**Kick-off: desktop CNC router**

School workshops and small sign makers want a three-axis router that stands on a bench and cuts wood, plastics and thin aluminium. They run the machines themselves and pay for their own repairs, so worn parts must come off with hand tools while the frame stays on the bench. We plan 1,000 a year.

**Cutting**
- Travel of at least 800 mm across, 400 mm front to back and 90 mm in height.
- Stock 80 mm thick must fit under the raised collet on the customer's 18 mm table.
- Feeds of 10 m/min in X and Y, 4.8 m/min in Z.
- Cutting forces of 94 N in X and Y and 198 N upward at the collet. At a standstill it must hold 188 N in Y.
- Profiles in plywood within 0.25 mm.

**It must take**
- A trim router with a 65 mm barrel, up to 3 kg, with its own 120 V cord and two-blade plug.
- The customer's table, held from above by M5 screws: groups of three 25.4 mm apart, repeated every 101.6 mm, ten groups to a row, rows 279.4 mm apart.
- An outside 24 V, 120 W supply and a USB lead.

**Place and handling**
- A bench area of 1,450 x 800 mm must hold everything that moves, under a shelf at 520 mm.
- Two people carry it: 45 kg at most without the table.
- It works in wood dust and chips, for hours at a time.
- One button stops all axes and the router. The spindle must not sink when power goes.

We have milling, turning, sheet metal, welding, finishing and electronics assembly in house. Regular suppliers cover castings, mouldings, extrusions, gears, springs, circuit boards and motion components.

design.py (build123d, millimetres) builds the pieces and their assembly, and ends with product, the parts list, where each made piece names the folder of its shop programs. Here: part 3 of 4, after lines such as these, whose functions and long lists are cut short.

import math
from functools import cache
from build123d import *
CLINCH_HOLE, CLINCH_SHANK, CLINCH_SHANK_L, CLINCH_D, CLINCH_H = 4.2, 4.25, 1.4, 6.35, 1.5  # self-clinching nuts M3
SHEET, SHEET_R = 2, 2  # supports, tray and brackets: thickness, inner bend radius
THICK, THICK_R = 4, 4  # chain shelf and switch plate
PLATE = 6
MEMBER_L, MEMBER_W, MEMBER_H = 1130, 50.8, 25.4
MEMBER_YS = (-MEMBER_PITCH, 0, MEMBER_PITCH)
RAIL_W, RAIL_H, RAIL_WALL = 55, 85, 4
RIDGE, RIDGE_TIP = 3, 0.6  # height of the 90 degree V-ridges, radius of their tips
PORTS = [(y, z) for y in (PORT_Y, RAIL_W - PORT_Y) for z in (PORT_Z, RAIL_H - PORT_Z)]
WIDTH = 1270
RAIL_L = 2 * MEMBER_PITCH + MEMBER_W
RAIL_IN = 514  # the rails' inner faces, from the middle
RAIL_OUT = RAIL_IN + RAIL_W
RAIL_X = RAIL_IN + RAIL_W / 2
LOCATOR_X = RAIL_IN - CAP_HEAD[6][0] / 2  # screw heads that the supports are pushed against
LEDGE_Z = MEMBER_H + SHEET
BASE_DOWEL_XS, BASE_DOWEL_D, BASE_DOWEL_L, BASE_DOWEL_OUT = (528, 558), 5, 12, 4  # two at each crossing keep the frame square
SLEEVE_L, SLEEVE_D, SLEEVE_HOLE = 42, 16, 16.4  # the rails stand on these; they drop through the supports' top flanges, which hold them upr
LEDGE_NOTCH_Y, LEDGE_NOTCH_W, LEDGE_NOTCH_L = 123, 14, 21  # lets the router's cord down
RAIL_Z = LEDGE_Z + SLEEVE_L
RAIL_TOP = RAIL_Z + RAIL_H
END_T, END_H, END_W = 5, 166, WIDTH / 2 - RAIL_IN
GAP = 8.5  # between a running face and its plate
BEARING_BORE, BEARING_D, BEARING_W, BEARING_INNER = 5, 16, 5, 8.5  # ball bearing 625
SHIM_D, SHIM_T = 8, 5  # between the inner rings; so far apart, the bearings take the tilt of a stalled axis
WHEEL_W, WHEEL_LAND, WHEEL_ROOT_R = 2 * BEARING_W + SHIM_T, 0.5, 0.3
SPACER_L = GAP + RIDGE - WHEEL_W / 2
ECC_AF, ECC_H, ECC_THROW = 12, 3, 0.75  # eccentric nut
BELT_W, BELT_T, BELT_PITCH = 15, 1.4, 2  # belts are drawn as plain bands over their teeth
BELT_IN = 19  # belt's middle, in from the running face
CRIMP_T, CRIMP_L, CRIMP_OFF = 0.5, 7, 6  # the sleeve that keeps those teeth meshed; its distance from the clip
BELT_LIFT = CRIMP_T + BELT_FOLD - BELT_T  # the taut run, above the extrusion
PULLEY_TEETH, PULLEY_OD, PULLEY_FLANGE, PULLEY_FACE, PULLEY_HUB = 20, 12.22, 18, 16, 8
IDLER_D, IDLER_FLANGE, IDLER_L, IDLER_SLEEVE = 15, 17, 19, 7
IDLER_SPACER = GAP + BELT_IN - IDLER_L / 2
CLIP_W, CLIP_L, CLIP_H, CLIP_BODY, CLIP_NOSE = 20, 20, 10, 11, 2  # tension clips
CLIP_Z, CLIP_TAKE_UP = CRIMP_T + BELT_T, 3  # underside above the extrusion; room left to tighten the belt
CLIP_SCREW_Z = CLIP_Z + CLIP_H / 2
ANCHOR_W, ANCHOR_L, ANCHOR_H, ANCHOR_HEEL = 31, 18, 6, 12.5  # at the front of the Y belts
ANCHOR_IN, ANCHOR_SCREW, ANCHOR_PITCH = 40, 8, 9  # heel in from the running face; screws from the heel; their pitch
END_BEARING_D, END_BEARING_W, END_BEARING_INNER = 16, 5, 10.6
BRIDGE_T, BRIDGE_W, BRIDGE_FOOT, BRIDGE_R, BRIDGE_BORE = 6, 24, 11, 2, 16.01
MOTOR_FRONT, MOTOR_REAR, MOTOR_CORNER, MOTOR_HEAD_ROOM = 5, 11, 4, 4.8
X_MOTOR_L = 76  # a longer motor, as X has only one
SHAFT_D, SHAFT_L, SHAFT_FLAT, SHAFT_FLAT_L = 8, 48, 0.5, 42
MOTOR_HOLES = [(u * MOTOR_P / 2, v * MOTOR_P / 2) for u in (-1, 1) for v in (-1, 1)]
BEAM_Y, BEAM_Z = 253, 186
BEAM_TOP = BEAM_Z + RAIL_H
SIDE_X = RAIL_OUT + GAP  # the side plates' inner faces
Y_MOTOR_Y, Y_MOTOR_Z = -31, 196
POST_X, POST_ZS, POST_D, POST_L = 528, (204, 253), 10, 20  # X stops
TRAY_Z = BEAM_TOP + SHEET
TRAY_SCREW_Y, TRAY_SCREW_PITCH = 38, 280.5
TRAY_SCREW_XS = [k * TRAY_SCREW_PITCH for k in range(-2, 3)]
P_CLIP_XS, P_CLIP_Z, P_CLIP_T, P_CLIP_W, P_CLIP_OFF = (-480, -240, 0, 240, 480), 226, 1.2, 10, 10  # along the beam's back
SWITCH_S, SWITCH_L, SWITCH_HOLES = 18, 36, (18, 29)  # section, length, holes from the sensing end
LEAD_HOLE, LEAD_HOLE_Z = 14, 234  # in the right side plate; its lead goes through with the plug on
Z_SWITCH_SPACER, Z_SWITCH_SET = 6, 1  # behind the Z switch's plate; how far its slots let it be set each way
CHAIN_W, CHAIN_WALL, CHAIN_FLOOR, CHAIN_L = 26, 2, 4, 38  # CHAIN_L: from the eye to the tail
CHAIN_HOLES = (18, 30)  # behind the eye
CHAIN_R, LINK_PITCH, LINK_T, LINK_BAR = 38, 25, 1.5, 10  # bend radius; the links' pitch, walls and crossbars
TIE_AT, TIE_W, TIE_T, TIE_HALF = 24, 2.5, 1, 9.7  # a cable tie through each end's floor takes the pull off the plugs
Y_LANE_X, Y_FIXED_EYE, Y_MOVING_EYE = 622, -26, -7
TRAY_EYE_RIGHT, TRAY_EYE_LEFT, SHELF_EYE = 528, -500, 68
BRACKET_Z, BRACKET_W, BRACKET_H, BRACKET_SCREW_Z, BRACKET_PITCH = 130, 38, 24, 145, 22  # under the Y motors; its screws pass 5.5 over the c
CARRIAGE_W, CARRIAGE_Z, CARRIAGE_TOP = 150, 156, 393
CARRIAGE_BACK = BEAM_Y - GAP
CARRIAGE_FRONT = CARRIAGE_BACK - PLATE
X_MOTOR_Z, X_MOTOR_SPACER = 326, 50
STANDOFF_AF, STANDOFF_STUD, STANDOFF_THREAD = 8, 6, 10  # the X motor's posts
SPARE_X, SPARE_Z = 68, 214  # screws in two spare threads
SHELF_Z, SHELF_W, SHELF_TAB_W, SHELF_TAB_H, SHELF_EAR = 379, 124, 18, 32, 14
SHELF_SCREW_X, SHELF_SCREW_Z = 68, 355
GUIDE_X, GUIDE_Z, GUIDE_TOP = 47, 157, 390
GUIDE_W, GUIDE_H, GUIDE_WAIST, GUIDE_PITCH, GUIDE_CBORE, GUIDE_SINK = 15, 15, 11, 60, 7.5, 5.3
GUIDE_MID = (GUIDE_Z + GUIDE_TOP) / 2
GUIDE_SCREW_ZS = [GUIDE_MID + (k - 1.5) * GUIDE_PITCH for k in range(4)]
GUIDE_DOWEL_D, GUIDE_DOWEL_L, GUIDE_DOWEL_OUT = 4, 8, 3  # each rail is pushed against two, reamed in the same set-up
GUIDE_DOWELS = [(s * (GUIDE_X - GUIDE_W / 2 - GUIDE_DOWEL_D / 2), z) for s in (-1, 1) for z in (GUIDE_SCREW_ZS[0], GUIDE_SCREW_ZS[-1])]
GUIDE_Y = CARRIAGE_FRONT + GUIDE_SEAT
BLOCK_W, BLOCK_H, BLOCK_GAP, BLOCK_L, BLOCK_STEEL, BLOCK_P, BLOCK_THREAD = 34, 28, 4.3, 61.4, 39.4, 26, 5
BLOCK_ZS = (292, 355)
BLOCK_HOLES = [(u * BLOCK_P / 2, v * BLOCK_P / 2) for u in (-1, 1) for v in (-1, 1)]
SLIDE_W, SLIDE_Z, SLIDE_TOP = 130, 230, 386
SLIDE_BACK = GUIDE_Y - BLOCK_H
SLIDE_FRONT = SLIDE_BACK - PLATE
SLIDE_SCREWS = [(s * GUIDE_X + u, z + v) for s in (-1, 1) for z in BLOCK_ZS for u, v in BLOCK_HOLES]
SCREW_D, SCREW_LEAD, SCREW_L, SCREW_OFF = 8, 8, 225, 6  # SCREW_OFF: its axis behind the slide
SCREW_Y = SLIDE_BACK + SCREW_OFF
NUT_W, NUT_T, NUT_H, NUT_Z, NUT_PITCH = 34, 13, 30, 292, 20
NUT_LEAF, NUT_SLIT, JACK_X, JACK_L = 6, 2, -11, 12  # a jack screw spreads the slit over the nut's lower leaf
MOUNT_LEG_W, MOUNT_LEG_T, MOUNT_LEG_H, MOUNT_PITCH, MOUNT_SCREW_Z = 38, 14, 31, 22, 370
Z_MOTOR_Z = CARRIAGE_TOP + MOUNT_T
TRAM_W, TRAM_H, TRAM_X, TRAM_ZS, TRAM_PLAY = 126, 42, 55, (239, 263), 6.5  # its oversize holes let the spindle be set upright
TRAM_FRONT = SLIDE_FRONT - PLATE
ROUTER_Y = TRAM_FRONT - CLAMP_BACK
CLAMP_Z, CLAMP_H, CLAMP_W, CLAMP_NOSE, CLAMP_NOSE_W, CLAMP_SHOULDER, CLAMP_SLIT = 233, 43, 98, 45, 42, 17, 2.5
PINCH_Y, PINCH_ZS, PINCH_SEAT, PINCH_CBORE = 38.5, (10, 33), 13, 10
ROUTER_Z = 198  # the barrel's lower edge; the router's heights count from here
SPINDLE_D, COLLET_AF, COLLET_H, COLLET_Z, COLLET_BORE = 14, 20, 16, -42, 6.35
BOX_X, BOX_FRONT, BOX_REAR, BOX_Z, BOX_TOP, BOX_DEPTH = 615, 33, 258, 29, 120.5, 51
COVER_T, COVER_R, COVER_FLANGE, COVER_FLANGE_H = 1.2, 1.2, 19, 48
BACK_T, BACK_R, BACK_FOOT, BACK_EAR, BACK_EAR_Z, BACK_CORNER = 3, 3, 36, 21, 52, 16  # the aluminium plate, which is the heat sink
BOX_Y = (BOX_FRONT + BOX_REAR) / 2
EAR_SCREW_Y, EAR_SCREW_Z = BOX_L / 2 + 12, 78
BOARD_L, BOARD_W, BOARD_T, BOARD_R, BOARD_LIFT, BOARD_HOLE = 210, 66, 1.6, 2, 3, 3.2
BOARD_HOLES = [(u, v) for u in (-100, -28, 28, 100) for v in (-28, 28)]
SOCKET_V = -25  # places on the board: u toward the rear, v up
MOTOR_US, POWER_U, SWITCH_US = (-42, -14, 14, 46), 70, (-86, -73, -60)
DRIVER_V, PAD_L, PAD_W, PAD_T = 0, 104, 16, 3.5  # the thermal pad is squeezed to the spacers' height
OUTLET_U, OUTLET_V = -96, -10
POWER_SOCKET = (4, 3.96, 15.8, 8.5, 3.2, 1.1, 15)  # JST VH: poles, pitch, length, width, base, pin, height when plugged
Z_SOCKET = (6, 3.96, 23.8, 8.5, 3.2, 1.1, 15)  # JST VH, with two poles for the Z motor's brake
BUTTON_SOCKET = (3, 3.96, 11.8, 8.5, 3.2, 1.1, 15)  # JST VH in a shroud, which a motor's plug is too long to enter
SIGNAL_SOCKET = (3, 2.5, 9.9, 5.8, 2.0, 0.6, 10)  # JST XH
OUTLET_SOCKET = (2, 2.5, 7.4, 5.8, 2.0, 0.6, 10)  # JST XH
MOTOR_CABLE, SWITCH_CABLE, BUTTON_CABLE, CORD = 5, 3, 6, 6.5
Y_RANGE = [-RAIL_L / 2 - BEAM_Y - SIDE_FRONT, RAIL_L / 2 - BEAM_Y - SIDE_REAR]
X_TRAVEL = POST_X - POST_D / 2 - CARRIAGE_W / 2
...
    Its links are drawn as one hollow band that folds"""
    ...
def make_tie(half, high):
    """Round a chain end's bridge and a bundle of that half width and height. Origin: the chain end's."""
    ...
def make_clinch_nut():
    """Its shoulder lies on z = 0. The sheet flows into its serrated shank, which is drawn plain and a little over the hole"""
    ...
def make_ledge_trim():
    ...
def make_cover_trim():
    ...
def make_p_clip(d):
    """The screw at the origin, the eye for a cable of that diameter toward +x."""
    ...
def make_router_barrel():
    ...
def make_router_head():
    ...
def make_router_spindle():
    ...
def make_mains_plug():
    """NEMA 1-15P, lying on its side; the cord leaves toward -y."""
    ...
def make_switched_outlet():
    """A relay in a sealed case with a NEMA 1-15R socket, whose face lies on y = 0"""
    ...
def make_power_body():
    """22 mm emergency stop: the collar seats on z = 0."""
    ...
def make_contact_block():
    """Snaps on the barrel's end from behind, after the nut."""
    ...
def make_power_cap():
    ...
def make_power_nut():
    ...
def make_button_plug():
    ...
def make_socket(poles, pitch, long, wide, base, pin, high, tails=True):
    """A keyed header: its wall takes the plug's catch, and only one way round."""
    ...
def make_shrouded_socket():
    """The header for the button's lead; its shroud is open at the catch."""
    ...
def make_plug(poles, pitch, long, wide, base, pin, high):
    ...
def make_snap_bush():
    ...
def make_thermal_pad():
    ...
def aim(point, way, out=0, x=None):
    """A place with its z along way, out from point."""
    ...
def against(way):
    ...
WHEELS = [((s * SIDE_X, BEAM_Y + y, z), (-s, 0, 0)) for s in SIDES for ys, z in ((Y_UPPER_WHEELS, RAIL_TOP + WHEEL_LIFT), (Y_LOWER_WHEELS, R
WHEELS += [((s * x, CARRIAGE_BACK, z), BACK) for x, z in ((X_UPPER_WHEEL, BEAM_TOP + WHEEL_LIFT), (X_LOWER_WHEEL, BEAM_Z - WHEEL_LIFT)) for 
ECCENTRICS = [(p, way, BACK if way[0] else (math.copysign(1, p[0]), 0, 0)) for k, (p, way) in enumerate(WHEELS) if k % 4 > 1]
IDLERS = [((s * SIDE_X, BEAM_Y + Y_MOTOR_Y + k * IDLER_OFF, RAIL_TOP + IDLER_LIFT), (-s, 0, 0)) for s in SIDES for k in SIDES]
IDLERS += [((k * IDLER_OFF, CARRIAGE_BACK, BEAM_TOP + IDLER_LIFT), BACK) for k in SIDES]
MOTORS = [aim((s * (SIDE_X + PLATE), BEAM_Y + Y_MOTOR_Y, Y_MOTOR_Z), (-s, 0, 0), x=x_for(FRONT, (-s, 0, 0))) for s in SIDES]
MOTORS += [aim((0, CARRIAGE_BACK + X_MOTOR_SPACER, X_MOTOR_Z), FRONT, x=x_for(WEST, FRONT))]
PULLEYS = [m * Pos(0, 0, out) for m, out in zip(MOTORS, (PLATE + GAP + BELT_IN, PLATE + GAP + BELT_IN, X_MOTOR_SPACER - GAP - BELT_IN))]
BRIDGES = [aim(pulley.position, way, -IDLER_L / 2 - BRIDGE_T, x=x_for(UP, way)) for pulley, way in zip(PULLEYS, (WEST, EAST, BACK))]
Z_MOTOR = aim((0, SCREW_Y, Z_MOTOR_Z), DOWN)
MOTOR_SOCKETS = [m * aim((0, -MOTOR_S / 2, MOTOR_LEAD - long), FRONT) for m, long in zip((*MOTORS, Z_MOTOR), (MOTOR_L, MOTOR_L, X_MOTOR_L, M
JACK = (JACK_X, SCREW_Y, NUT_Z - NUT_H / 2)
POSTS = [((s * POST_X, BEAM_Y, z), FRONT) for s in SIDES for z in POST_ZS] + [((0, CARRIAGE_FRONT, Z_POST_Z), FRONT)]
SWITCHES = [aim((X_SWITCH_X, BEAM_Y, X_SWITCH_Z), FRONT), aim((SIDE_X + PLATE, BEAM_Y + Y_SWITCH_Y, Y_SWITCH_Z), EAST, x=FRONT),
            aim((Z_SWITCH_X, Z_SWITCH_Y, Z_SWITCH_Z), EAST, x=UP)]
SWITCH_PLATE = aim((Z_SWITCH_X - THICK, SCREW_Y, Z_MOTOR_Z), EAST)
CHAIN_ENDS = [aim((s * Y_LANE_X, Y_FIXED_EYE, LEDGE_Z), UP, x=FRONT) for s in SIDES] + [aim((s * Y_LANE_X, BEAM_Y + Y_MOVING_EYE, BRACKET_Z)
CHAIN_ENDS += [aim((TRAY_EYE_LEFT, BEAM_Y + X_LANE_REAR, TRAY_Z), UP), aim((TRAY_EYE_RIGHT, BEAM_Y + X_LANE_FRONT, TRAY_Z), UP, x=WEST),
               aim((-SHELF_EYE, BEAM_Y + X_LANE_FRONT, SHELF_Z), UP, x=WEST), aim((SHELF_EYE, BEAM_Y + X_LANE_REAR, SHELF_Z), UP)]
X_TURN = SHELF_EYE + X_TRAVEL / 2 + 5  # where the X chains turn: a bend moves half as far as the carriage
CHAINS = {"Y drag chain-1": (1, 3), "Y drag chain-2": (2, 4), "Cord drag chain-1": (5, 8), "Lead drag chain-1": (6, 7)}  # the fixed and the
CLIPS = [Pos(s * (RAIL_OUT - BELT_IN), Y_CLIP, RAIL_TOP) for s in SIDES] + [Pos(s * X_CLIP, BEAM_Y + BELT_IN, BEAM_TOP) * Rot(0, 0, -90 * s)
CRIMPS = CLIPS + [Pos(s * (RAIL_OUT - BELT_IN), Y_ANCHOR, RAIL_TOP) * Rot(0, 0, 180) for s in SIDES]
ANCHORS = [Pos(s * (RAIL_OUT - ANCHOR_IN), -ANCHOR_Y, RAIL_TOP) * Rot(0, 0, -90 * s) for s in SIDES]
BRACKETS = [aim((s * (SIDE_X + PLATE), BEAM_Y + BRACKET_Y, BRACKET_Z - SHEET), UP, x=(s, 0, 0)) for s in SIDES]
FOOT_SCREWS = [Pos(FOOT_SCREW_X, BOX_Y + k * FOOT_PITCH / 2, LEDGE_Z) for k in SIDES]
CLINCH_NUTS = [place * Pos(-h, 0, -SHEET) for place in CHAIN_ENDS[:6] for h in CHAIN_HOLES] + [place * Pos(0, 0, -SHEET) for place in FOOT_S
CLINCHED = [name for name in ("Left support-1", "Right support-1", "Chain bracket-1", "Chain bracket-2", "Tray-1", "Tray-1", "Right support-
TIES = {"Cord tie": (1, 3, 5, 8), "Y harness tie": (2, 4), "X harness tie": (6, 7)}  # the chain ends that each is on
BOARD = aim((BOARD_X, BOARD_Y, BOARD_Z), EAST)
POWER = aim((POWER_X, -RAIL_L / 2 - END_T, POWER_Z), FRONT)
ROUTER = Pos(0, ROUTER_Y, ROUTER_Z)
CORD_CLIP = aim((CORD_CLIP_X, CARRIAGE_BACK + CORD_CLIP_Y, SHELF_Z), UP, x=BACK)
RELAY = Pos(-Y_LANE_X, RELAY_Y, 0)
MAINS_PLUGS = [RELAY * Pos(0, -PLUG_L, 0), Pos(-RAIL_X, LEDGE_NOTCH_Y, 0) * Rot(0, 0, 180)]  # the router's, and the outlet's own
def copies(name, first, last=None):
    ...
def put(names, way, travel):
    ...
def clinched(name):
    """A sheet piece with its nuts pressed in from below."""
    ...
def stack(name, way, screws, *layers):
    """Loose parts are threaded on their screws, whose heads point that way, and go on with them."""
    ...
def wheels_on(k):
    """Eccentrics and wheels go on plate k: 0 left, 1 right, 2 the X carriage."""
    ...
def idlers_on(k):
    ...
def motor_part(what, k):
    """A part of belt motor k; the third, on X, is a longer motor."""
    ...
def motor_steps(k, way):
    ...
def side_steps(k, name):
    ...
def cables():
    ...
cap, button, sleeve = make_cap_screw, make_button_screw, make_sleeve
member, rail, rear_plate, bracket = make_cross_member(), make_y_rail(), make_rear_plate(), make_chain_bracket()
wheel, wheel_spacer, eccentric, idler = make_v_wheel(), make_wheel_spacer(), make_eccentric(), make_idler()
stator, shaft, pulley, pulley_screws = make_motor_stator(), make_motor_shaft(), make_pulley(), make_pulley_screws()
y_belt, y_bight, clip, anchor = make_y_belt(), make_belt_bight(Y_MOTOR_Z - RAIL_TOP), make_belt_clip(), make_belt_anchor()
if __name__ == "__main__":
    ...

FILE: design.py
    guide, block, switch, chain_end, p_clip, bush = make_guide_rail(), make_guide_block(), make_switch(), make_chain_end(), make_p_clip(MOTOR_CABLE), make_snap_bush()
    belt_sleeve, clinch_nut, y_bridge, motor_post, mains_plug = make_belt_sleeve(), make_clinch_nut(), make_y_bridge(), make_motor_post(), make_mains_plug()
    y_drag_chain, motor_socket = make_drag_chain(0, Y_FIXED_EYE - BEAM_Y - Y_MOVING_EYE, BRACKET_Z - LEDGE_Z), make_socket(*POWER_SOCKET, tails=False)
    x_drag_chain = lambda eye: make_drag_chain(eye + X_TURN, eye + SHELF_EYE, SHELF_Z - TRAY_Z)
    cord_tie, y_tie, x_tie = make_tie(CORD / 2 + 0.2, CORD), make_tie(TIE_HALF, 2 * MOTOR_CABLE), make_tie(MOTOR_CABLE + SWITCH_CABLE / 2 + 0.2, MOTOR_CABLE)
    power_socket, power_plug, signal_socket, signal_plug = make_socket(*POWER_SOCKET), make_plug(*POWER_SOCKET), make_socket(*SIGNAL_SOCKET), make_plug(*SIGNAL_SOCKET)
    bearings = [aim(p, way, SPACER_L + k * (BEARING_W + SHIM_T)) for p, way in WHEELS for k in (0, 1)]
    end_bearings = [place * Pos(0, 0, IDLER_L / 2) for place in PULLEYS]
    assembly = Compound(children=[
        *[Pos(0, y, 0) * member for y in MEMBER_YS],  # Cross member
        *[Pos(s * LOCATOR_X, y, MEMBER_H) * cap(6, 8) for s in SIDES for y in MEMBER_YS],  # Locating screw
        *[Pos(x, y, MEMBER_H + BASE_DOWEL_OUT - BASE_DOWEL_L) * make_dowel(BASE_DOWEL_D, BASE_DOWEL_L) for y in MEMBER_YS for x in MEMBER_DOWEL_XS],  # Base dowel
        Pos(-RAIL_IN, 0, MEMBER_H) * make_left_support(),  # Left support-1
        Pos(RAIL_IN, 0, MEMBER_H) * make_right_support(),  # Right support-1
        Pos(-WIDTH / 2, LEDGE_NOTCH_Y, MEMBER_H + SHEET / 2) * make_ledge_trim(),  # Ledge trim-1
        *[place * clinch_nut for place in CLINCH_NUTS],  # Clinch nut
        *[Pos(s * RAIL_X, y, LEDGE_Z) * sleeve(6.4, SLEEVE_D, SLEEVE_L) for s in SIDES for y in MEMBER_YS],  # Support sleeve
        *[Pos(s * RAIL_OUT, 0, RAIL_Z) * Rot(0, 0, 90 * s) * rail for s in SIDES],  # Y rail
        *[Pos(s * RAIL_X, y, RAIL_Z + RAIL_WALL) * cap(6, 60) for s in SIDES for y in MEMBER_YS],  # Rail screw
        aim((-RAIL_IN, -RAIL_L / 2 - END_T, 0), BACK, x=WEST) * make_front_plate(),  # Front plate-1
        aim((RAIL_IN, -RAIL_L / 2, 0), FRONT) * make_button_plate(),  # Button plate-1
        aim((-RAIL_IN, RAIL_L / 2, 0), BACK, x=WEST) * rear_plate,  # Rear plate-1
        aim((RAIL_IN, RAIL_L / 2 + END_T, 0), FRONT) * rear_plate,  # Rear plate-2
        *[aim((s * (RAIL_OUT - y), 0, RAIL_Z + z), way, RAIL_L / 2 + END_T) * button(6, 16) for way in (FRONT, BACK) for s in SIDES for y, z in PORTS],  # End screw
        POWER * make_power_body(),  # Power button-1
        POWER * make_power_cap(),  # Power button cap-1
        POWER * Pos(0, 0, -END_T) * make_power_nut(),  # Power button nut-1
        POWER * make_contact_block(),  # Contact block-1
        POWER * make_button_plug(),  # Button plug-1

        Pos(BOX_X, BOX_Y, LEDGE_Z) * make_controller_plate(),  # Controller plate-1
        *[place * Pos(0, 0, BACK_T) * button(3, 8) for place in FOOT_SCREWS],  # Foot screw
        BOARD * Pos(0, DRIVER_V, -BOARD_LIFT) * make_thermal_pad(),  # Thermal pad-1
        *[BOARD * Pos(u, v, -BOARD_LIFT - BACK_T) * sleeve(3, CLINCH_HOLE, BACK_T + BOARD_LIFT) for u, v in BOARD_HOLES],  # Board spacer
        BOARD * make_board(),  # Board-1
        *[BOARD * Pos(u, v, BOARD_T) * button(3, 6) for u, v in BOARD_HOLES],  # Board screw
        *[BOARD * Pos(u, SOCKET_V, BOARD_T) * power_socket for u in MOTOR_US[:3]],  # Four-pole socket
        *[BOARD * Pos(u, SOCKET_V, BOARD_T) * power_plug for u in MOTOR_US[:3]],  # Four-pole plug
        BOARD * Pos(MOTOR_US[3], SOCKET_V, BOARD_T) * make_socket(*Z_SOCKET),  # Six-pole socket-1
        BOARD * Pos(MOTOR_US[3], SOCKET_V, BOARD_T) * make_plug(*Z_SOCKET),  # Six-pole plug-1
        BOARD * Pos(POWER_U, SOCKET_V, BOARD_T) * make_shrouded_socket(),  # Three-pole socket-1
        BOARD * Pos(POWER_U, SOCKET_V, BOARD_T) * make_plug(*BUTTON_SOCKET),  # Three-pole plug-1
        *[BOARD * Pos(u, SOCKET_V, BOARD_T) * signal_socket for u in SWITCH_US],  # Switch socket
        *[BOARD * Pos(u, SOCKET_V, BOARD_T) * signal_plug for u in SWITCH_US],  # Switch plug
        BOARD * Pos(OUTLET_U, OUTLET_V, BOARD_T) * make_socket(*OUTLET_SOCKET),  # Outlet socket-1
        BOARD * Pos(OUTLET_U, OUTLET_V, BOARD_T) * make_plug(*OUTLET_SOCKET),  # Outlet plug-1
        aim((BOX_X + BOX_DEPTH, BOX_Y, (BOX_Z + BOX_TOP) / 2), WEST) * make_controller_cover(),  # Controller cover-1
        *[aim((BOX_X + COVER_T, BOX_Y + s * EAR_SCREW_Y, EAR_SCREW_Z), EAST) * button(3, 5) for s in SIDES],  # Cover screw
        aim((BOX_X, BOX_FRONT + COVER_T / 2, BOX_Z), FRONT) * make_cover_trim(),  # Cover trim-1

        Pos(0, BEAM_Y, BEAM_Z) * make_x_beam(),  # X beam-1
        aim((-SIDE_X, BEAM_Y + Y_MOTOR_Y, Y_MOTOR_Z), WEST, x=FRONT) * make_left_side_plate(),  # Left side plate-1
        aim((SIDE_X, BEAM_Y + Y_MOTOR_Y, Y_MOTOR_Z), EAST) * make_right_side_plate(),  # Right side plate-1
        *[aim((0, BEAM_Y + y, BEAM_Z + z), (s, 0, 0), SIDE_X + PLATE) * button(6, 16) for s in SIDES for y, z in PORTS],  # Beam screw
        aim((SIDE_X + PLATE, BEAM_Y - SWITCH_S / 2, LEAD_HOLE_Z), EAST) * bush,  # Cable grommet-1
        Pos(0, BEAM_Y, TRAY_Z) * make_tray(),  # Tray-1
        *[Pos(x, BEAM_Y + TRAY_SCREW_Y, TRAY_Z) * button(4, 8) for x in TRAY_SCREW_XS],  # Tray screw
        *[aim((x, BEAM_Y + RAIL_W, P_CLIP_Z), BACK, x=UP) * p_clip for x in P_CLIP_XS],  # Cable clip
        *[aim((x, BEAM_Y + RAIL_W, P_CLIP_Z), BACK, 2 * P_CLIP_T) * button(4, 8) for x in P_CLIP_XS],  # Cable clip screw
        *[place * bracket for place in BRACKETS],  # Chain bracket
        *[place * aim((SHEET, k * BRACKET_PITCH / 2, BRACKET_SCREW_Z - BRACKET_Z + SHEET), EAST) * button(4, 8) for place in BRACKETS for k in SIDES],  # Bracket screw
        *[place * chain_end for place in CHAIN_ENDS],  # Chain end
        *[place * Pos(-h, 0, CHAIN_FLOOR) * button(3, 8) for place in CHAIN_ENDS for h in CHAIN_HOLES],  # Chain end screw
        *[place * y_drag_chain for place in CHAIN_ENDS[:2]],  # Y drag chain
        CHAIN_ENDS[4] * x_drag_chain(-TRAY_EYE_LEFT),  # Cord drag chain-1
        CHAIN_ENDS[5] * x_drag_chain(TRAY_EYE_RIGHT),  # Lead drag chain-1
        CORD_CLIP * make_p_clip(CORD),  # Cord clip-1
        CORD_CLIP * Pos(0, 0, 2 * P_CLIP_T) * button(4, 8),  # Cord clip screw-1
        *[CHAIN_ENDS[k - 1] * cord_tie for k in TIES["Cord tie"]],  # Cord tie
        *[CHAIN_ENDS[k - 1] * y_tie for k in TIES["Y harness tie"]],  # Y harness tie
        *[CHAIN_ENDS[k - 1] * x_tie for k in TIES["X harness tie"]],  # X harness tie
        *[aim(p, way) * sleeve(5.3, POST_D, POST_L) for p, way in POSTS],  # Stop post
        *[aim(p, way, POST_L) * cap(5, 30) for p, way in POSTS[:4]],  # Post screw
        aim(*POSTS[4], POST_L) * cap(5, 25),  # Z post screw-1
        *[place * switch for place in SWITCHES],  # Homing switch
        *[place * Pos(h, 0, SWITCH_S) * cap(3, 25) for place in SWITCHES[:2] for h in SWITCH_HOLES],  # Switch screw
        SWITCH_PLATE * make_switch_plate(),  # Switch plate-1
        *[SWITCH_PLATE * Pos(u, v, -Z_SWITCH_SPACER) * sleeve(3.2, 6, Z_SWITCH_SPACER) for u, v in MOUNT_SWITCH_HOLES],  # Switch spacer
        *[SWITCH_PLATE * Pos(u, v, THICK) * cap(3, 16) for u, v in MOUNT_SWITCH_HOLES],  # Switch plate screw
        *[SWITCHES[2] * Pos(h, 0, SWITCH_S) * cap(3, 25) for h in SWITCH_HOLES],  # Z switch screw

        *[aim(p, way, SPACER_L + WHEEL_W / 2) * wheel for p, way in WHEELS],  # V-wheel
        *[place * sleeve(BEARING_BORE, BEARING_INNER, BEARING_W) for place in bearings],  # Bearing inner ring
        *[place * sleeve(BEARING_INNER + 0.6, BEARING_D, BEARING_W) for place in bearings],  # Bearing outer ring
        *[place * Pos(0, 0, BEARING_W) * sleeve(BEARING_BORE + 0.2, SHIM_D, SHIM_T) for place in bearings[::2]],  # Shim
        *[aim(p, way) * wheel_spacer for p, way in WHEELS],  # Wheel spacer
        *[aim(p, way, SPACER_L + WHEEL_W) * cap(5, 25) for p, way in WHEELS],  # Axle screw
        *[aim(p, against(way), PLATE, x) * Pos(-ECC_THROW, 0, 0) * eccentric for p, way, x in ECCENTRICS],  # Eccentric
        *[aim(p, way) * sleeve(5.3, POST_D, IDLER_SPACER) for p, way in IDLERS[:4]],  # Idler spacer
        *[aim(p, way) * sleeve(5.3, POST_D, IDLER_SPACER - BRIDGE_T) for p, way in IDLERS[4:]],  # X idler spacer
        *[aim(p, way, IDLER_SPACER) * sleeve(5.05, IDLER_SLEEVE, IDLER_L) for p, way in IDLERS],  # Idler sleeve
        *[aim(p, way, GAP + BELT_IN) * idler for p, way in IDLERS],  # Idler
        *[aim(p, way, IDLER_SPACER + IDLER_L + BRIDGE_T) * cap(5, 50) for p, way in IDLERS[:4]],  # Idler screw
        *[aim(p, way, IDLER_SPACER + IDLER_L) * cap(5, 45) for p, way in IDLERS[4:]],  # X idler screw
        *[place * y_bridge for place in BRIDGES[:2]],  # Y bridge
        BRIDGES[2] * make_x_bridge(),  # X bridge-1
        *[place * sleeve(SHAFT_D, END_BEARING_INNER, END_BEARING_W) for place in end_bearings],  # End bearing inner ring
        *[place * sleeve(END_BEARING_INNER + 0.6, END_BEARING_D, END_BEARING_W) for place in end_bearings],  # End bearing outer ring
        *[place * make_motor_caps(SHAFT_D) for place in MOTORS[:2]],  # Motor caps
        *[place * stator for place in MOTORS[:2]],  # Motor stator
        *[place * shaft for place in MOTORS[:2]],  # Motor shaft
        *[place * motor_socket for place in MOTOR_SOCKETS[:2]],  # Motor socket
        MOTORS[2] * make_motor_caps(SHAFT_D, X_MOTOR_L),  # X motor caps-1
        MOTORS[2] * make_motor_stator(X_MOTOR_L),  # X motor stator-1
        MOTORS[2] * shaft,  # X motor shaft-1
        MOTOR_SOCKETS[2] * motor_socket,  # X motor socket-1
        *[place * power_plug for place in MOTOR_SOCKETS[:3]],  # Motor plug
        MOTOR_SOCKETS[3] * make_plug(*Z_SOCKET),  # Z motor plug-1
        *[place * pulley for place in PULLEYS],  # Pulley
        *[place * pulley_screws for place in PULLEYS],  # Pulley screws
        *[place * aim((u, v, 0), DOWN, MOTOR_FRONT) * cap(5, 10) for place in MOTORS[:2] for u, v in MOTOR_HOLES],  # Y motor screw
        *[MOTORS[2] * aim((u, v, X_MOTOR_SPACER), DOWN) * motor_post for u, v in MOTOR_HOLES],  # Motor post
        *[MOTORS[2] * aim((u, v, 0), DOWN, MOTOR_FRONT) * cap(5, 12) for u, v in MOTOR_HOLES],  # X motor screw
        *[aim((s * (RAIL_OUT - BELT_IN), 0, RAIL_TOP), UP, x=BACK) * y_belt for s in SIDES],  # Y belt
        *[aim((s * (RAIL_OUT - BELT_IN), BEAM_Y + Y_MOTOR_Y, RAIL_TOP + BELT_LIFT + BELT_T), EAST) * y_bight for s in SIDES],  # Y belt bight
        Pos(0, BEAM_Y + BELT_IN, BEAM_TOP) * make_x_belt(),  # X belt-1
        aim((0, BEAM_Y + BELT_IN, BEAM_TOP + BELT_LIFT + BELT_T), FRONT) * make_belt_bight(X_MOTOR_Z - BEAM_TOP),  # X belt bight-1
        *[place * Pos(0, 0, CLIP_Z) * clip for place in CLIPS],  # Belt clip
        *[place * Pos(0, -CRIMP_OFF, 0) * belt_sleeve for place in CRIMPS],  # Belt sleeve
        *[place * aim((0, CLIP_L + CLIP_TAKE_UP + t, CLIP_SCREW_Z), BACK) * button(5, 20) for place, t in zip(CLIPS, (END_T, END_T, PLATE, PLATE))],  # Tension screw
        *[place * anchor for place in ANCHORS],  # Belt anchor
        *[place * Pos(k * ANCHOR_PITCH / 2, ANCHOR_SCREW, ANCHOR_H) * button(4, 12) for place in ANCHORS for k in SIDES],  # Anchor screw

        aim((0, CARRIAGE_BACK, CARRIAGE_Z), FRONT) * make_carriage_plate(),  # Carriage plate-1
        *[aim((s * SPARE_X, CARRIAGE_FRONT, SPARE_Z), FRONT) * button(4, 6) for s in SIDES],  # Spare screw
        Pos(0, CARRIAGE_BACK, SHELF_Z) * make_chain_shelf(),  # Chain shelf-1
        *[aim((s * SHELF_SCREW_X, CARRIAGE_FRONT, SHELF_SCREW_Z), FRONT) * button(4, 10) for s in SIDES],  # Shelf screw
        *[aim((x, GUIDE_Y, z), FRONT, GUIDE_DOWEL_OUT - GUIDE_DOWEL_L) * make_dowel(GUIDE_DOWEL_D, GUIDE_DOWEL_L) for x, z in GUIDE_DOWELS],  # Guide dowel
        *[aim((s * GUIDE_X, GUIDE_Y, GUIDE_MID), FRONT, x=UP) * guide for s in SIDES],  # Guide rail
        *[aim((s * GUIDE_X, GUIDE_Y, z), FRONT, GUIDE_H - GUIDE_SINK) * cap(4, 16) for s in SIDES for z in GUIDE_SCREW_ZS],  # Guide screw
        Pos(0, SCREW_Y, Z_MOTOR_Z) * make_motor_block(),  # Motor block-1
        *[aim((s * MOUNT_PITCH / 2, CARRIAGE_BACK, MOUNT_SCREW_Z), BACK) * cap(5, 16) for s in SIDES],  # Motor block screw
        Z_MOTOR * make_motor_caps(SCREW_D),  # Z motor caps-1

        Z_MOTOR * stator,  # Z motor stator-1
        Z_MOTOR * make_lead_screw(),  # Lead screw-1
        MOTOR_SOCKETS[3] * make_socket(*Z_SOCKET, tails=False),  # Z motor socket-1
        Z_MOTOR * make_motor_brake(),  # Z motor brake-1
        *[Z_MOTOR * aim((u, v, 0), DOWN, MOTOR_FRONT) * cap(5, 16) for u, v in MOTOR_HOLES],  # Z motor screw

        *[aim((s * GUIDE_X, GUIDE_Y, z), FRONT, x=UP) * block for s in SIDES for z in BLOCK_ZS],  # Guide block
        aim((0, SLIDE_BACK, SLIDE_Z), FRONT) * make_slide_plate(),  # Slide plate-1
        *[aim((x, SLIDE_FRONT, z), FRONT) * cap(4, 10) for x, z in SLIDE_SCREWS],  # Slide screw
        Pos(0, SCREW_Y, NUT_Z) * make_lead_nut(),  # Lead nut-1
        aim(JACK, DOWN, JACK_L - NUT_LEAF - NUT_SLIT) * make_jack_screw(),  # Jack screw-1
        aim(JACK, DOWN, x=BACK) * make_jack_nut(),  # Jack nut-1
        *[aim((s * NUT_PITCH / 2, SLIDE_FRONT, NUT_Z), FRONT) * cap(5, 16) for s in SIDES],  # Nut screw
        aim((0, SLIDE_FRONT, SLIDE_Z), FRONT) * make_tram_plate(),  # Tram plate-1
        *[aim((s * TRAM_X, TRAM_FRONT, TRAM_ZS[0]), FRONT) * button(5, 12) for s in SIDES],  # Lower tram screw
        *[aim((s * TRAM_X, TRAM_FRONT, TRAM_ZS[1]), FRONT) * button(5, 12) for s in SIDES],  # Upper tram screw
        Pos(0, ROUTER_Y, CLAMP_Z) * make_router_clamp(),  # Router clamp-1
        *[aim((x, SLIDE_FRONT, z), BACK) * cap(6, 20) for x, z in CLAMP_SCREWS],  # Clamp screw
        *[aim((PINCH_SEAT, ROUTER_Y - PINCH_Y, CLAMP_Z + z), EAST) * cap(5, 25) for z in PINCH_ZS],  # Pinch screw
        ROUTER * make_router_barrel(),  # Router barrel-1
        ROUTER * make_router_head(),  # Router head-1
        ROUTER * make_router_spindle(),  # Router spindle-1
        RELAY * make_switched_outlet(),  # Switched outlet-1
        *[place * mains_plug for place in MAINS_PLUGS],  # Mains plug
    ])

    made = lambda name, material, finish: {name: {"folder": name.lower().replace(" ", "_").replace("-", "_"), "material": material, "finish": finish}}
    bought = lambda what, material, finish, grams, **more: {"bought": what, "material": material, "finish": finish, "grams": grams, **more}
    thread = lambda male, d, pitch, start, end: {"male": male, "d": d, "pitch": pitch, "from": start, "to": end}
    spacer = lambda what, grams, finish="aluminium": bought(f"aluminium round spacer {what}, plain", "aluminium", finish, grams)
    steel_spacer = lambda what, grams: bought(f"steel round spacer {what}, plain", "free-cutting steel", "blackened steel", grams)
    stepper = "NEMA stepper motor 23, 56 x 56, D shaft 8 x 48, 1.2 N m, 24 V 2 A, with socket"
    x_stepper = "NEMA stepper motor 23, 56 x 76, D shaft 8 x 48, 1.9 N m, 24 V 2.8 A, with socket"
    screw_stepper = "lead screw stepper motor NEMA 23, 56 x 56, 1.2 N m, 24 V 2 A, Tr8 x 8, 225 long, with spring-applied brake 1 N m 24 V 0.3 A, socket and anti-backlash nut"
    router = "trim router 65 mm with universal motor, double insulated, 120 V 710 W, 12000 to 30000 rpm, collet 6.35, with switch and speed dial"
    timing_belt = "timing belt GT2, 15 wide, open, glass-fibre cords, cut from the roll"
    timing_pulley = "timing pulley GT2, 20 teeth, 15 mm belt, bore 8"
    idler_pulley = "flanged idler pulley on two ball bearings, 15 mm belt, bore 5"
    profile_rail = "profile rail 15, 233 long, with two standard carriages, 11.4 kN"
    drag_chain = lambda links, grams: bought(f"drag chain 15 x 23, bend radius {CHAIN_R}, crossbars snap open, {links} links", "PA6", "black plastic", grams, flexible=True)
    push_button = "emergency stop button 22 mm, mushroom 30 mm, latching, turned to release, two opening contacts 24 V DC 10 A"
    set_screws = [thread(True, 3, 0.5, [SHAFT_D / 2, 0, PULLEY_HUB_Z], [SHAFT_D / 2 + 4, 0, PULLEY_HUB_Z]), thread(True, 3, 0.5, [0, SHAFT_D / 2, PULLEY_HUB_Z], [0, SHAFT_D / 2 + 3.5, PULLEY_HUB_Z])]
    pieces = {
        **{k: v for name in ("Cross member", "Y rail", "X beam", "Belt anchor", "Belt clip") for k, v in made(name, "aluminium 6063-T6", "aluminium").items()},
        **{k: v for name in ("Front plate", "Button plate", "Rear plate", "Left side plate", "Right side plate", "Carriage plate", "Slide plate", "Tram plate", "Chain shelf", "Switch plate")
           for k, v in made(name, "mild steel S235", "black paint").items()},
        **{k: v for name in ("Left support", "Right support", "Tray", "Chain bracket", "Controller cover") for k, v in made(name, "steel DC01", "black paint").items()},
        **made("V-wheel", "acetal (POM)", "black plastic"),
        **made("Wheel spacer", "free-cutting steel 11SMnPb30", "blackened steel"),
        **made("Eccentric", "free-cutting steel 11SMnPb30", "zinc steel"),
        **made("Motor block", "aluminium 6061-T6", "black anodised"),
        **made("Router clamp", "aluminium 6061-T6", "black anodised"),
        **made("Y bridge", "aluminium 6061-T6", "aluminium"),
        **made("X bridge", "aluminium 6061-T6", "aluminium"),
        **made("Controller plate", "aluminium 5052-H32", "aluminium"),
        **made("Board", "FR4", "green"),
        "Motor caps": bought(stepper, "die-cast aluminium", "aluminium", 105),
        "Motor stator": bought(stepper, "laminated steel", "black paint", 588),
        "Motor shaft": bought(stepper, "heat-treated stainless steel 416", "ground steel", 20),
        "Motor socket": bought(stepper, "PA6", "black plastic", 1),
        "X motor caps": bought(x_stepper, "die-cast aluminium", "aluminium", 105),
        "X motor stator": bought(x_stepper, "laminated steel", "black paint", 882),
        "X motor shaft": bought(x_stepper, "heat-treated stainless steel 416", "ground steel", 20),
        "X motor socket": bought(x_stepper, "PA6", "black plastic", 1),
        "Z motor caps": bought(screw_stepper, "die-cast aluminium", "aluminium", 105),
        "Z motor stator": bought(screw_stepper, "laminated steel", "black paint", 588),
        "Z motor socket": bought(screw_stepper, "PA6", "black plastic", 1),
        "Z motor brake": bought(screw_stepper, "steel", "black paint", 450),
        "Lead screw": bought(screw_stepper, "stainless steel 304", "rolled steel", 75, threads=[thread(True, SCREW_D, 2, [0, 0, 3], [0, 0, SCREW_L])]),
        "Lead nut": bought(screw_stepper, "acetal (POM)", "black plastic", 17, threads=[thread(False, SCREW_D, 2, [0, 0, -NUT_H / 2], [0, 0, NUT_H / 2]),
                           thread(False, 5, 0.8, [JACK_X, 0, -NUT_H / 2], [JACK_X, 0, NUT_LEAF - NUT_H / 2]),
                           *[thread(False, 5, 0.8, [s * NUT_PITCH / 2, -SCREW_OFF, 0], [s * NUT_PITCH / 2, NUT_T - SCREW_OFF, 0]) for s in SIDES]]),
        "Pulley": bought(timing_pulley, "aluminium 6061", "aluminium", 9, threads=[{**t, "male": False} for t in set_screws]),
        "Pulley screws": bought(timing_pulley, "steel 45H", "black steel", 0.5, threads=set_screws),
        "Idler": bought(idler_pulley, "aluminium 6061", "aluminium", 9),
        "Idler sleeve": bought(idler_pulley, "bearing steel", "steel", 3),
        "Y belt": bought(timing_belt, "rubber", "light grey rubber", 20, flexible=True),
        "Y belt bight": bought(timing_belt, "rubber", "light grey rubber", 3, flexible=True),
        "X belt": bought(timing_belt, "rubber", "light grey rubber", 38, flexible=True),
        "X belt bight": bought(timing_belt, "rubber", "light grey rubber", 4, flexible=True),
        "Bearing inner ring": {"bought": "BEARING 625"},
        "Bearing outer ring": {"bought": "BEARING 625"},
        "End bearing inner ring": {"bought": "BEARING 688"},
        "End bearing outer ring": {"bought": "BEARING 688"},
        "Shim": bought("precision spacer ring 5.2 x 8 x 5", "steel", "steel", 1.1),
        "Base dowel": {"bought": "ISO2338 5x12"},
        "Guide dowel": {"bought": "ISO2338 4x8"},
        "Jack screw": {"bought": "ISO4026 M5x12"},
        "Jack nut": {"bought": "ISO4035 M5"},
        "Guide rail": bought(profile_rail, "bearing steel", "ground steel", 338),
        "Guide block": bought(profile_rail, "bearing steel", "blackened steel", 180, threads=[thread(False, 4, 0.7, [u, v, BLOCK_H], [u, v, BLOCK_H - BLOCK_THREAD]) for u, v in BLOCK_HOLES]),
        "Support sleeve": spacer("M6 x 42, outside 16", 19),
        "Stop post": steel_spacer("M5 x 20", 8.9),
        "Idler spacer": steel_spacer("M5 x 18", 8),
        "X idler spacer": steel_spacer("M5 x 12", 5.3),
        "Motor post": bought("male-female hexagon standoff M5 x 50 + 6, 8 across flats, steel", "free-cutting steel", "blackened steel", 21,
                             threads=[thread(True, 5, 0.8, [0, 0, 0], [0, 0, -STANDOFF_STUD]), thread(False, 5, 0.8, [0, 0, X_MOTOR_SPACER], [0, 0, X_MOTOR_SPACER - STANDOFF_THREAD])]),
        "Switch spacer": spacer("M3 x 6", 0.33, "black anodised"),
        "Board spacer": {"bought": "STANDOFF M3x6"},
        "Homing switch": bought("inductive proximity switch 18 x 18 x 36, NPN, 5 V 10 mA, 5 mm range", "PBT-GF30", "dark grey plastic", 20),
        "Chain end": bought("drag chain end link 15 x 22", "PA6", "black plastic", 5),
        "Y drag chain": drag_chain(17, 45),
        "Cord drag chain": drag_chain(47, 120),
        "Lead drag chain": drag_chain(48, 125),
        "Cable clip": bought("nylon P-clip 5 mm, 10 wide, M4, black", "PA6", "black plastic", 0.6, flexible=True),
        "Cord clip": bought("nylon P-clip 6.5 mm, 10 wide, M4, black", "PA6", "black plastic", 0.7, flexible=True),
        "Cable grommet": bought("slit nylon snap bush for a 14 mm hole, black", "PA6", "black plastic", 0.6, flexible=True),
        **{name: bought("nylon cable tie 2.5 x 100, black", "PA6", "black plastic", 0.2, flexible=True) for name in TIES},
        **{name: bought("clip-on edge trim, cut from the roll", "PVC", "black plastic", 0.7, flexible=True) for name in ("Ledge trim", "Cover trim")},
        "Clinch nut": bought("self-clinching nut M3 for 2 mm sheet, knurled shank", "hardened steel", "zinc steel", 0.4, threads=[thread(False, 3, 0.5, [0, 0, -CLINCH_H], [0, 0, CLINCH_SHANK_L])]),
        "Belt sleeve": bought("crimp sleeve for a doubled 15 mm GT2 belt", "aluminium", "aluminium", 0.33),
        "Router barrel": bought(router, "die-cast aluminium", "aluminium", 1050),
        "Router head": bought(router, "PA6-GF30", "#2b2b2b plastic", 400),
        "Router spindle": bought(router, "steel", "steel", 60),
        "Mains plug": bought("NEMA mains plug 1-15P, moulded on its cord, 10 A", "PVC", "black plastic", 18),
        "Switched outlet": bought("in-line switched outlet 120 V 10 A, fused, two-pole relay that opens without its isolated input of 3 to 12 V 10 mA", "PC-ABS V0", "black plastic", 140),
        "Button plug": bought("push-on plug for a 22 mm button, 4 poles, 10 A", "PA6", "black plastic", 2),
        "Contact block": bought(push_button, "PA6", "black plastic", 25),
        "Power button": bought(push_button, "PA6-GF30", "#f2c200 plastic", 12, threads=[thread(True, 22, 1, [0, 0, 0], [0, 0, -16])]),
        "Power button cap": bought(push_button, "PA6", "#c4161c plastic", 10),
        "Power button nut": bought(push_button, "brass", "nickel", 4, threads=[thread(False, 22, 1, [0, 0, 0], [0, 0, -3])]),
        "Four-pole socket": bought("JST VH header, 4 poles, 10 A", "PA6", "white plastic", 1),
        "Four-pole plug": bought("JST VH plug with crimped contacts, 4 poles, 10 A", "PA6", "white plastic", 2),
        "Six-pole socket": bought("JST VH header, 6 poles, 10 A", "PA6", "white plastic", 1.5),
        "Six-pole plug": bought("JST VH plug with crimped contacts, 6 poles, 10 A", "PA6", "white plastic", 3),
        "Z motor plug": bought("JST VH plug with crimped contacts, 6 poles, 10 A, black", "PA6", "black plastic", 3),
        "Three-pole socket": bought("JST VH shrouded header, 3 poles, 10 A", "PBT-GF30", "white plastic", 1.4),
        "Three-pole plug": bought("JST VH plug with crimped contacts, 3 poles, 10 A", "PA6", "white plastic", 1.5),
        "Motor plug": bought("JST VH plug with crimped contacts, 4 poles, 10 A, black", "PA6", "black plastic", 2),
        "Outlet socket": bought("JST XH header, 2 poles, 3 A", "PA6", "white plastic", 0.2),
        "Outlet plug": bought("JST XH plug with crimped contacts, 2 poles, 3 A", "PA6", "white plastic", 0.4),
        "Switch socket": bought("JST XH header, 3 poles, 3 A", "PA6", "white plastic", 0.3),
        "Switch plug": bought("JST XH plug with crimped contacts, 3 poles, 3 A", "PA6", "white plastic", 0.5),
        "Thermal pad": bought("soft thermal gap pad 3.5 mm, 3 W/mK, adhesive on one side", "silicone", "grey rubber", 12),
        **{name: {"bought": size, "finish": "stainless steel"} for name, size in {
            "Locating screw": "ISO4762 M6x8", "Rail screw": "ISO4762 M6x60", "End screw": "ISO7380 M6x16", "Beam screw": "ISO7380 M6x16",
            "Foot screw": "ISO7380 M3x8", "Board screw": "ISO7380 M3x6", "Cover screw": "ISO7380 M3x5", "Tray screw": "ISO7380 M4x8",
            "Cable clip screw": "ISO7380 M4x8", "Bracket screw": "ISO7380 M4x8", "Post screw": "ISO4762 M5x30", "Z post screw": "ISO4762 M5x25", "Switch screw": "ISO4762 M3x25",
            "Axle screw": "ISO4762 M5x25", "Idler screw": "ISO4762 M5x50", "X idler screw": "ISO4762 M5x45", "Y motor screw": "ISO4762 M5x10", "X motor screw": "ISO4762 M5x12",
            "Z motor screw": "ISO4762 M5x16", "Tension screw": "ISO7380 M5x20", "Anchor screw": "ISO7380 M4x12", "Spare screw": "ISO7380 M4x6",
            "Shelf screw": "ISO7380 M4x10", "Lower tram screw": "ISO7380 M5x12"}.items()},
        **{name: {"bought": size, "finish": "blackened steel"} for name, size in {
            "Chain end screw": "ISO7380 M3x8", "Z switch screw": "ISO4762 M3x25", "Switch plate screw": "ISO4762 M3x16", "Guide screw": "ISO4762 M4x16", "Motor block screw": "ISO4762 M5x16",
            "Slide screw": "ISO4762 M4x10", "Nut screw": "ISO4762 M5x16", "Clamp screw": "ISO4762 M6x20", "Pinch screw": "ISO4762 M5x25",
            "Upper tram screw": "ISO7380 M5x12", "Cord clip screw": "ISO7380 M4x8"}.items()},
    }

    def axle_parts(first, last):
        """What stands still on the axles of wheels first to last, and of their plates' idlers."""
        return [c for name, each in (("Wheel spacer", 2), ("Axle screw", 2), ("Bearing inner ring", 4), ("Shim", 2), ("Eccentric", 1), ("Idler sleeve", 1))
                for c in copies(name, (first - 1) * each // 2 + 1, last * each // 2)]

    rotors = ("left Y rotor", "right Y rotor", "X rotor")
    carrier = lambda on_y: "gantry" if on_y else "carriage"
    bodies = {
        "frame": [],
        "gantry": ["X beam-1", "Left side plate-1", "Right side plate-1", "Tray-1", "X belt-1", *axle_parts(1, 8), *copies("Beam screw", 1, 8), *copies("Tray screw", 1, 5),
                   "Cable grommet-1", *copies("Cable clip", 1, 5), *copies("Cable clip screw", 1, 5), *copies("Chain bracket", 1, 2), *copies("Bracket screw", 1, 4), *copies("Chain end", 3, 6),
                   *copies("Chain end screw", 5, 12), *copies("Stop post", 1, 4), *copies("Post screw", 1, 4), *copies("Homing switch", 1, 2), *copies("Switch screw", 1, 4),
                   *copies("Motor caps", 1, 2), *copies("Motor stator", 1, 2), *copies("Y motor screw", 1, 8), *copies("Y belt bight", 1, 2), *copies("Belt clip", 3, 4), *copies("Tension screw", 3, 4),
                   *copies("Belt sleeve", 3, 4), *copies("Clinch nut", 5, 12), *copies("Cord tie", 2, 3), "Y harness tie-2", "X harness tie-1", "Cord drag chain-1", "Lead drag chain-1",
                   *[c for name in ("Y bridge", "End bearing outer ring", "Motor socket", "Motor plug") for c in copies(name, 1, 2)], *copies("Idler spacer", 1, 4), *copies("Idler screw", 1, 4)],
        "carriage": ["Carriage plate-1", "Chain shelf-1", "Motor block-1", "Z motor caps-1", "Z motor stator-1", "Z motor brake-1", "X motor caps-1", "X motor stator-1", "X belt bight-1", "Stop post-5", "Z post screw-1",
                     "Homing switch-3", *axle_parts(9, 12), *copies("Switch spacer", 1, 2), *copies("Z switch screw", 1, 2), *copies("Spare screw", 1, 2), *copies("Shelf screw", 1, 2),
                     *copies("Chain end", 7, 8), *copies("Chain end screw", 13, 16), *copies("Guide rail", 1, 2), *copies("Guide screw", 1, 8), *copies("Motor block screw", 1, 2),
                     *copies("Z motor screw", 1, 4), *copies("Motor post", 1, 4), *copies("X motor screw", 1, 4), "Switch plate-1", *copies("Switch plate screw", 1, 2), "Cord tie-4", "X harness tie-2",
                     "X bridge-1", "End bearing outer ring-3", *copies("X idler spacer", 1, 2), *copies("X idler screw", 1, 2), "X motor socket-1", "Z motor socket-1", "Motor plug-3", "Z motor plug-1",
                     *copies("Guide dowel", 1, 4), "Cord clip-1", "Cord clip screw-1"],
        "slide": ["Slide plate-1", "Lead nut-1", "Jack screw-1", "Jack nut-1", "Tram plate-1", "Router clamp-1", "Router barrel-1", "Router head-1", *copies("Guide block", 1, 4), *copies("Slide screw", 1, 16),
                  *copies("Nut screw", 1, 2), *copies("Lower tram screw", 1, 2), *copies("Upper tram screw", 1, 2), *copies("Clamp screw", 1, 2), *copies("Pinch screw", 1, 2)],
        "spindle": ["Router spindle-1"],
        "Z rotor": ["Lead screw-1"],
        "button": ["Power button cap-1"],
        **{name: [motor_part("shaft", k), f"Pulley-{k}", f"Pulley screws-{k}", f"End bearing inner ring-{k}"] for k, name in enumerate(rotors, 1)},
        **{f"wheel {k}": [f"V-wheel-{k}", *copies("Bearing outer ring", 2 * k - 1, 2 * k)] for k in range(1, 13)},
        **{f"idler {k}": [f"Idler-{k}"] for k in range(1, 7)},
    }
    hinge = lambda name, on, at, axis: {"name": name, "type": "hinge", "on": on, "moves": name, "at": tuple(at), "axis": tuple(axis)}
    belts, bights = ("Y belt-1", "Y belt-2", "X belt-1"), ("Y belt bight-1", "Y belt bight-2", "X belt bight-1")
    belt_pull = round(1.2 / (PULLEY_TEETH * BELT_PITCH / 2000 / math.pi))  # N, at the motor's holding torque
    x_pull = round(1.7 / (PULLEY_TEETH * BELT_PITCH / 2000 / math.pi))  # N, for X's longer motor at 2.5 A
    screw_push = round(1.2 * 2000 * math.pi / SCREW_LEAD * 0.42)  # N, at an efficiency of 0.42

    product = {
        "name": "Benchtop CNC router",
        "yearly": 1000,
        "pieces": pieces,
        "bodies": bodies,
        "joins": [
            *[[f"Bearing outer ring-{j}", f"V-wheel-{(j + 1) // 2}", "press"] for j in range(1, 25)],
            ["Router clamp-1", "Router barrel-1", "clamp"],
            *[[f"Clinch nut-{k}", sheet, "press"] for k, sheet in enumerate(CLINCHED, 1)],
            *[[f"End bearing inner ring-{k}", motor_part("shaft", k), "glue"] for k in range(1, 4)],  # a slip fit on the h7 shaft, with medium retaining compound
            *[[f"Base dowel-{k + 1}", f"Cross member-{k // 4 + 1}", "press"] for k in range(12)],
            *[[name, "Carriage plate-1", "press"] for name in copies("Guide dowel", 1, 4)],
            *[[name, "Controller plate-1", "press"] for name in copies("Board spacer", 1, 8)],
            ["Contact block-1", "Power button-1", "snap"],
            ["Button plug-1", "Contact block-1", "press"],
            *[[f"Belt sleeve-{k}", belts[j], "crimp"] for k, j in enumerate((0, 1, 2, 2, 0, 1), 1)],
            *[[name, f"Chain end-{end}", "snap"] for name, ends in CHAINS.items() for end in ends],
            *[[f"{name}-{k}", f"Chain end-{end}", "tie"] for name, ends in TIES.items() for k, end in enumerate(ends, 1)],
            ["Ledge trim-1", "Left support-1", "clamp"], ["Cover trim-1", "Controller cover-1", "clamp"],
            ["Cable grommet-1", "Right side plate-1", "snap"],
            ["Thermal pad-1", "Controller plate-1", "glue"],
            *[[f"{kind} socket-{k}", "Board-1", "solder"] for kind, count in (("Four-pole", 3), ("Six-pole", 1), ("Three-pole", 1), ("Switch", 3), ("Outlet", 1)) for k in range(1, count + 1)],
            *[[f"{kind} plug-{k}", f"{kind} socket-{k}", "snap"] for kind, count in (("Four-pole", 3), ("Six-pole", 1), ("Three-pole", 1), ("Switch", 3), ("Outlet", 1)) for k in range(1, count + 1)],
            *[[f"Motor plug-{k}", motor_part("socket", k), "snap"] for k in range(1, 4)],
            ["Z motor plug-1", "Z motor socket-1", "snap"],
        ],
        "joints": [
            {"name": "Y", "type": "slide", "on": "frame", "moves": "gantry", "at": [0, BEAM_Y, RAIL_Z + RAIL_H / 2], "axis": BACK, "range": Y_RANGE},
            {"name": "X", "type": "slide", "on": "gantry", "moves": "carriage", "at": [0, BEAM_Y + RIDGE, BEAM_Z + RAIL_H / 2], "axis": EAST, "range": [-X_TRAVEL, X_TRAVEL]},
            {"name": "Z", "type": "slide", "on": "carriage", "moves": "slide", "at": [0, SCREW_Y, NUT_Z], "axis": UP, "range": Z_RANGE},
            hinge("spindle", "slide", ROUTER.position, DOWN),
            hinge("Z rotor", "carriage", Z_MOTOR.position, UP),
            *[hinge(name, carrier(k < 2), PULLEYS[k].position, WHEELS[4 * k][1]) for k, name in enumerate(rotors)],
            *[hinge(f"wheel {k + 1}", carrier(k < 8), aim(p, way, GAP + RIDGE).position, way) for k, (p, way) in enumerate(WHEELS)],
            *[hinge(f"idler {k + 1}", carrier(k < 4), aim(p, way, GAP + BELT_IN).position, way) for k, (p, way) in enumerate(IDLERS)],
            {"name": "power", "type": "slide", "on": "frame", "moves": "button", "at": tuple(POWER.position), "axis": BACK, "range": [0, 3]},
        ],
        "stops": [
            *[{"joint": "Y", "at": at, "between": [f"{side} side plate-1", plate]} for side, plates in (("Left", ("Front plate-1", "Rear plate-1")), ("Right", ("Button plate-1", "Rear plate-2")))
              for at, plate in zip(Y_RANGE, plates)],
            *[{"joint": "X", "at": SIDES[k // 2] * X_TRAVEL, "between": ["Carriage plate-1", f"Stop post-{k + 1}"]} for k in range(4)],
            {"joint": "Z", "at": Z_RANGE[0], "between": ["Lead nut-1", "Stop post-5"]},
            {"joint": "Z", "at": Z_RANGE[1], "between": ["Slide plate-1", "Motor block-1"]},
        ],
        "couples": [
            # Each pulley's teeth draw it along an open belt, 40 mm a turn, and the belt's back turns the idlers.
            *[{"follows": name, "drive": "YYX"[k], "ratio": (1, -1, -1)[k] * 360 / (PULLEY_TEETH * BELT_PITCH), "between": [f"Pulley-{k + 1}", bights[k]]} for k, name in enumerate(rotors)],
            *[{"follows": f"idler {k + 1}", "drive": "YYX"[k // 2], "between": [f"Idler-{k + 1}", belts[k // 2]], "friction": True} for k in range(6)],
            # The eccentrics take up all play and press the wheels on the ridges; each axle screw locks its eccentric.
            *[{"follows": f"wheel {k + 1}", "drive": "YYX"[k // 4], "between": [f"V-wheel-{k + 1}", ("Y rail-1", "Y rail-2", "X beam-1")[k // 4]], "friction": True} for k in range(12)],
            {"follows": "Z rotor", "drive": "Z", "ratio": -360 / SCREW_LEAD, "between": ["Lead screw-1", "Lead nut-1"], "unit": True},
        ],
        # Each drag chain is fast to two bodies and folds between them.
        "slings": [[name, *(("frame", "gantry") if name.startswith("Y") else ("gantry", "carriage"))] for name in CHAINS],
        # peak: the motors' holding torque at their rated 2 A, and X's at 2.5 A, which they keep at a standstill; rated: half of it, an estimate of what they keep at full speed.
        "drives": [
            *[{"joint": "YYX"[k], "by": [motor_part("stator", k + 1), motor_part("shaft", k + 1)], "rated": pull / 2, "peak": pull, "speed": 167} for k, pull in enumerate((belt_pull, belt_pull, x_pull))],
            {"joint": "Z", "by": ["Z motor stator-1", "Lead screw-1"], "rated": screw_push / 2, "peak": screw_push, "speed": 80},
            {"joint": "spindle", "by": ["Router barrel-1", "Router spindle-1"], "rated": 0.2, "peak": 0.3, "speed": 180000},
        ],
        "tools": [{"on": "Router clamp-1", "at": [0, ROUTER_Y, ROUTER_Z + COLLET_Z], "payload_kg": 3}],
        # Supply rails
        #   24 V, 5 A: an outside supply plugs into the board's jack, and goes through the fuse and the latching button to the four drivers, the Z brake and the 5 V converter.
        #   5 V, 0.2 A: the board's step-down converter, for the microcontroller, the USB bridge, the three switches and the outlet's input. USB feeds nothing; TVS array U9 guards its data lines.
        #   120 V, 6 A: from the wall through the switched outlet to the double-insulated router. Output D11 holds the outlet on, through J13 and a lead 2 x 0.25 mm2.
        # So the button, a blown fuse or a pulled lead stops X, Y, Z and the router; the controller starts and stops the router too.
        # Left Y, right Y, X and Z motors: drivers U1 to U4 (set to 2 A rms, 2.8 A peak, X's to 2.5 and 3.5 A; rated 2.8 and 4 A), sockets J1 to J4, chain leads 4 x 0.34 mm2 with a plug at each end.
        # The Z motor's lead has two more wires, 0.14 mm2, for its brake: 24 V, 0.3 A, switched by a transistor that opens the brake only while U4 is enabled.
        # A driver's fault pulls input A0 low, which aborts the job and stops the router.
        # Y, X and Z homing switches: inputs D10, D9 and D12, sockets J6 to J8, leads 3 x 0.14 mm2. Touch probe: A5, J12.
        # Button: J5, lead 2 x 0.75 mm2; the plug on the button puts its two opening contacts in series.
        # There are no encoders or fans. The jack screw is set to a drag of 0.06 N m; with the motor's detent, 0.03, that holds the unpowered slide, which gives 0.05 at full payload, until the brake closes.
        "cables": cables(),
        # Upper axle, idler, motor, set, tension and Z slide screws go in with a medium thread locker; the lower axle screws and the lead nut's are left dry.
        "order": [
            {"put": copies("Cross member", 1, 3)},
            put(copies("Locating screw", 1, 6) + copies("Base dowel", 1, 12), UP, 20),
            *[step for name in ("Left support-1", "Right support-1") for step in (clinched(name), put([f"@{name}"], UP, 30))],
            put(["Ledge trim-1"], WEST, 30),
            put(copies("Support sleeve", 1, 6), UP, 50),
            # The rail screws stay finger-tight until the gantry is on.
            put(copies("Y rail", 1, 2), UP, 30), put(copies("Rail screw", 1, 6), UP, 150),
            put(copies("Chain end", 1, 2), UP, 30), put(copies("Chain end screw", 1, 4), UP, 20),
            {"group": "controller", "steps": [
                {"put": ["Controller plate-1"]}, put(copies("Board spacer", 1, 8), WEST, 15), put(["Thermal pad-1"], EAST, 20),
                {"group": "board", "steps": [{"put": ["Board-1"]}, put(copies("Four-pole socket", 1, 3) + copies("Switch socket", 1, 3) + ["Six-pole socket-1", "Three-pole socket-1", "Outlet socket-1"], EAST, 15)]},
                put(["@board"], EAST, 30), put(copies("Board screw", 1, 8), EAST, 20)]},
            put(["@controller"], UP, 30), put(copies("Foot screw", 1, 2), UP, 20),
            {"group": "gantry", "steps": [
                {"put": ["X beam-1"]},
                {"group": "carriage", "steps": [
                    {"put": ["Carriage plate-1"]},
                    put(copies("Guide dowel", 1, 4), FRONT, 15), put(copies("Guide rail", 1, 2), FRONT, 20), put(copies("Guide screw", 1, 8), FRONT, 30), put(copies("Spare screw", 1, 2), FRONT, 20),
                    *wheels_on(2), *idlers_on(2),
                    put(["Motor block-1"], UP, 50), put(copies("Motor block screw", 1, 2), BACK, 30),
                    put(["Chain shelf-1"], BACK, 30), put(copies("Shelf screw", 1, 2), FRONT, 30),
                    put(["Guide block-1", "Guide block-3"], UP, 140), put(["Guide block-2", "Guide block-4"], UP, 80),
                    put(["Z motor caps-1", "Z motor stator-1", "Z motor socket-1", "Z motor brake-1", "Lead screw-1"], UP, 240), put(copies("Z motor screw", 1, 4), UP, 120),
                    put(["Lead nut-1"], DOWN, 140), put(["Jack screw-1"], DOWN, 20), put(["Jack nut-1"], DOWN, 20), *stack("post 5", FRONT, ["Z post screw-1"], ["Stop post-5"]),
                    put(["Slide plate-1"], FRONT, 40), put(copies("Slide screw", 1, 16) + copies("Nut screw", 1, 2), FRONT, 30),
                    *stack("switch plate", EAST, copies("Switch plate screw", 1, 2), ["Switch plate-1"], copies("Switch spacer", 1, 2)),
                    put(["Homing switch-3"], EAST, 30), put(copies("Z switch screw", 1, 2), EAST, 50),
                    put(copies("Motor post", 1, 4), BACK, 30), motor_steps(3, FRONT), put(["@motor 3"], BACK, 60), put(copies("X motor screw", 1, 4), BACK, 90),
                    put(copies("Chain end", 7, 8), UP, 30), put(copies("Chain end screw", 13, 16), UP, 20), put(["Cord clip-1"], UP, 20), put(["Cord clip screw-1"], UP, 20)]},
                put(["@carriage"], WEST, 680), put(["Homing switch-1"], FRONT, 30), put(copies("Switch screw", 1, 2), FRONT, 40),
                *[step for k in range(1, 5) for step in stack(f"post {k}", FRONT, copies("Post screw", k), copies("Stop post", k))],
                side_steps(0, "Left side plate"), put(["@Left side plate"], WEST, 60), put(copies("Beam screw", 1, 4), WEST, 70),
                side_steps(1, "Right side plate"), put(["@Right side plate"], EAST, 60), put(copies("Beam screw", 5, 8), EAST, 70),
                # Each motor's bearing centres its bridge before the idler screws are tightened. It goes in with its compound still wet, and the pulley is then set clear of the bridge.
                *[step for k, out in ((1, WEST), (2, EAST)) for step in (motor_steps(k, against(out)), put([f"@motor {k}"], out, 60), put(copies("Y motor screw", 4 * k - 3, 4 * k), out, 70))],
                put(copies("Belt clip", 3, 4) + copies("Belt sleeve", 3, 4), UP, 30), put(["Tension screw-3"], WEST, 20), put(["Tension screw-4"], EAST, 20),
                {"put": ["X belt-1", "X belt bight-1"], "in_place": "threaded"},
                put(copies("Cable clip", 1, 5), BACK, 20), put(copies("Cable clip screw", 1, 5), BACK, 20),
                clinched("Tray-1"), put(["@Tray-1"], BACK, 80), put(copies("Tray screw", 1, 5), UP, 12),
                put(copies("Chain end", 5, 6), UP, 30), put(copies("Chain end screw", 9, 12), UP, 20)]},
            # The gantry goes on with its eccentrics open. Run from end to end, it sets the rails' span, and the rail screws are tightened. Then, with the lower wheels
            # before the supports' key holes, a spanner turns each eccentric until its wheel grips, and a key locks its axle screw; the X wheels likewise, from behind.
            put(["@gantry"], BACK, 200),
            put(copies("Belt sleeve", 1, 2), BACK, 50), put(copies("Belt clip", 1, 2), BACK, 30),
            put(copies("Belt sleeve", 5, 6) + copies("Belt anchor", 1, 2), UP, 20), put(copies("Anchor screw", 1, 4), UP, 20),
            {"put": ["Y belt-1", "Y belt bight-1"], "in_place": "threaded"}, {"put": ["Y belt-2", "Y belt bight-2"], "in_place": "threaded"},
            {"group": "button plate", "steps": [{"put": ["Button plate-1"]}, put(["Power button-1", "Power button cap-1"], FRONT, 50), put(["Power button nut-1"], BACK, 40), put(["Contact block-1"], BACK, 30), put(["Button plug-1"], BACK, 15)]},
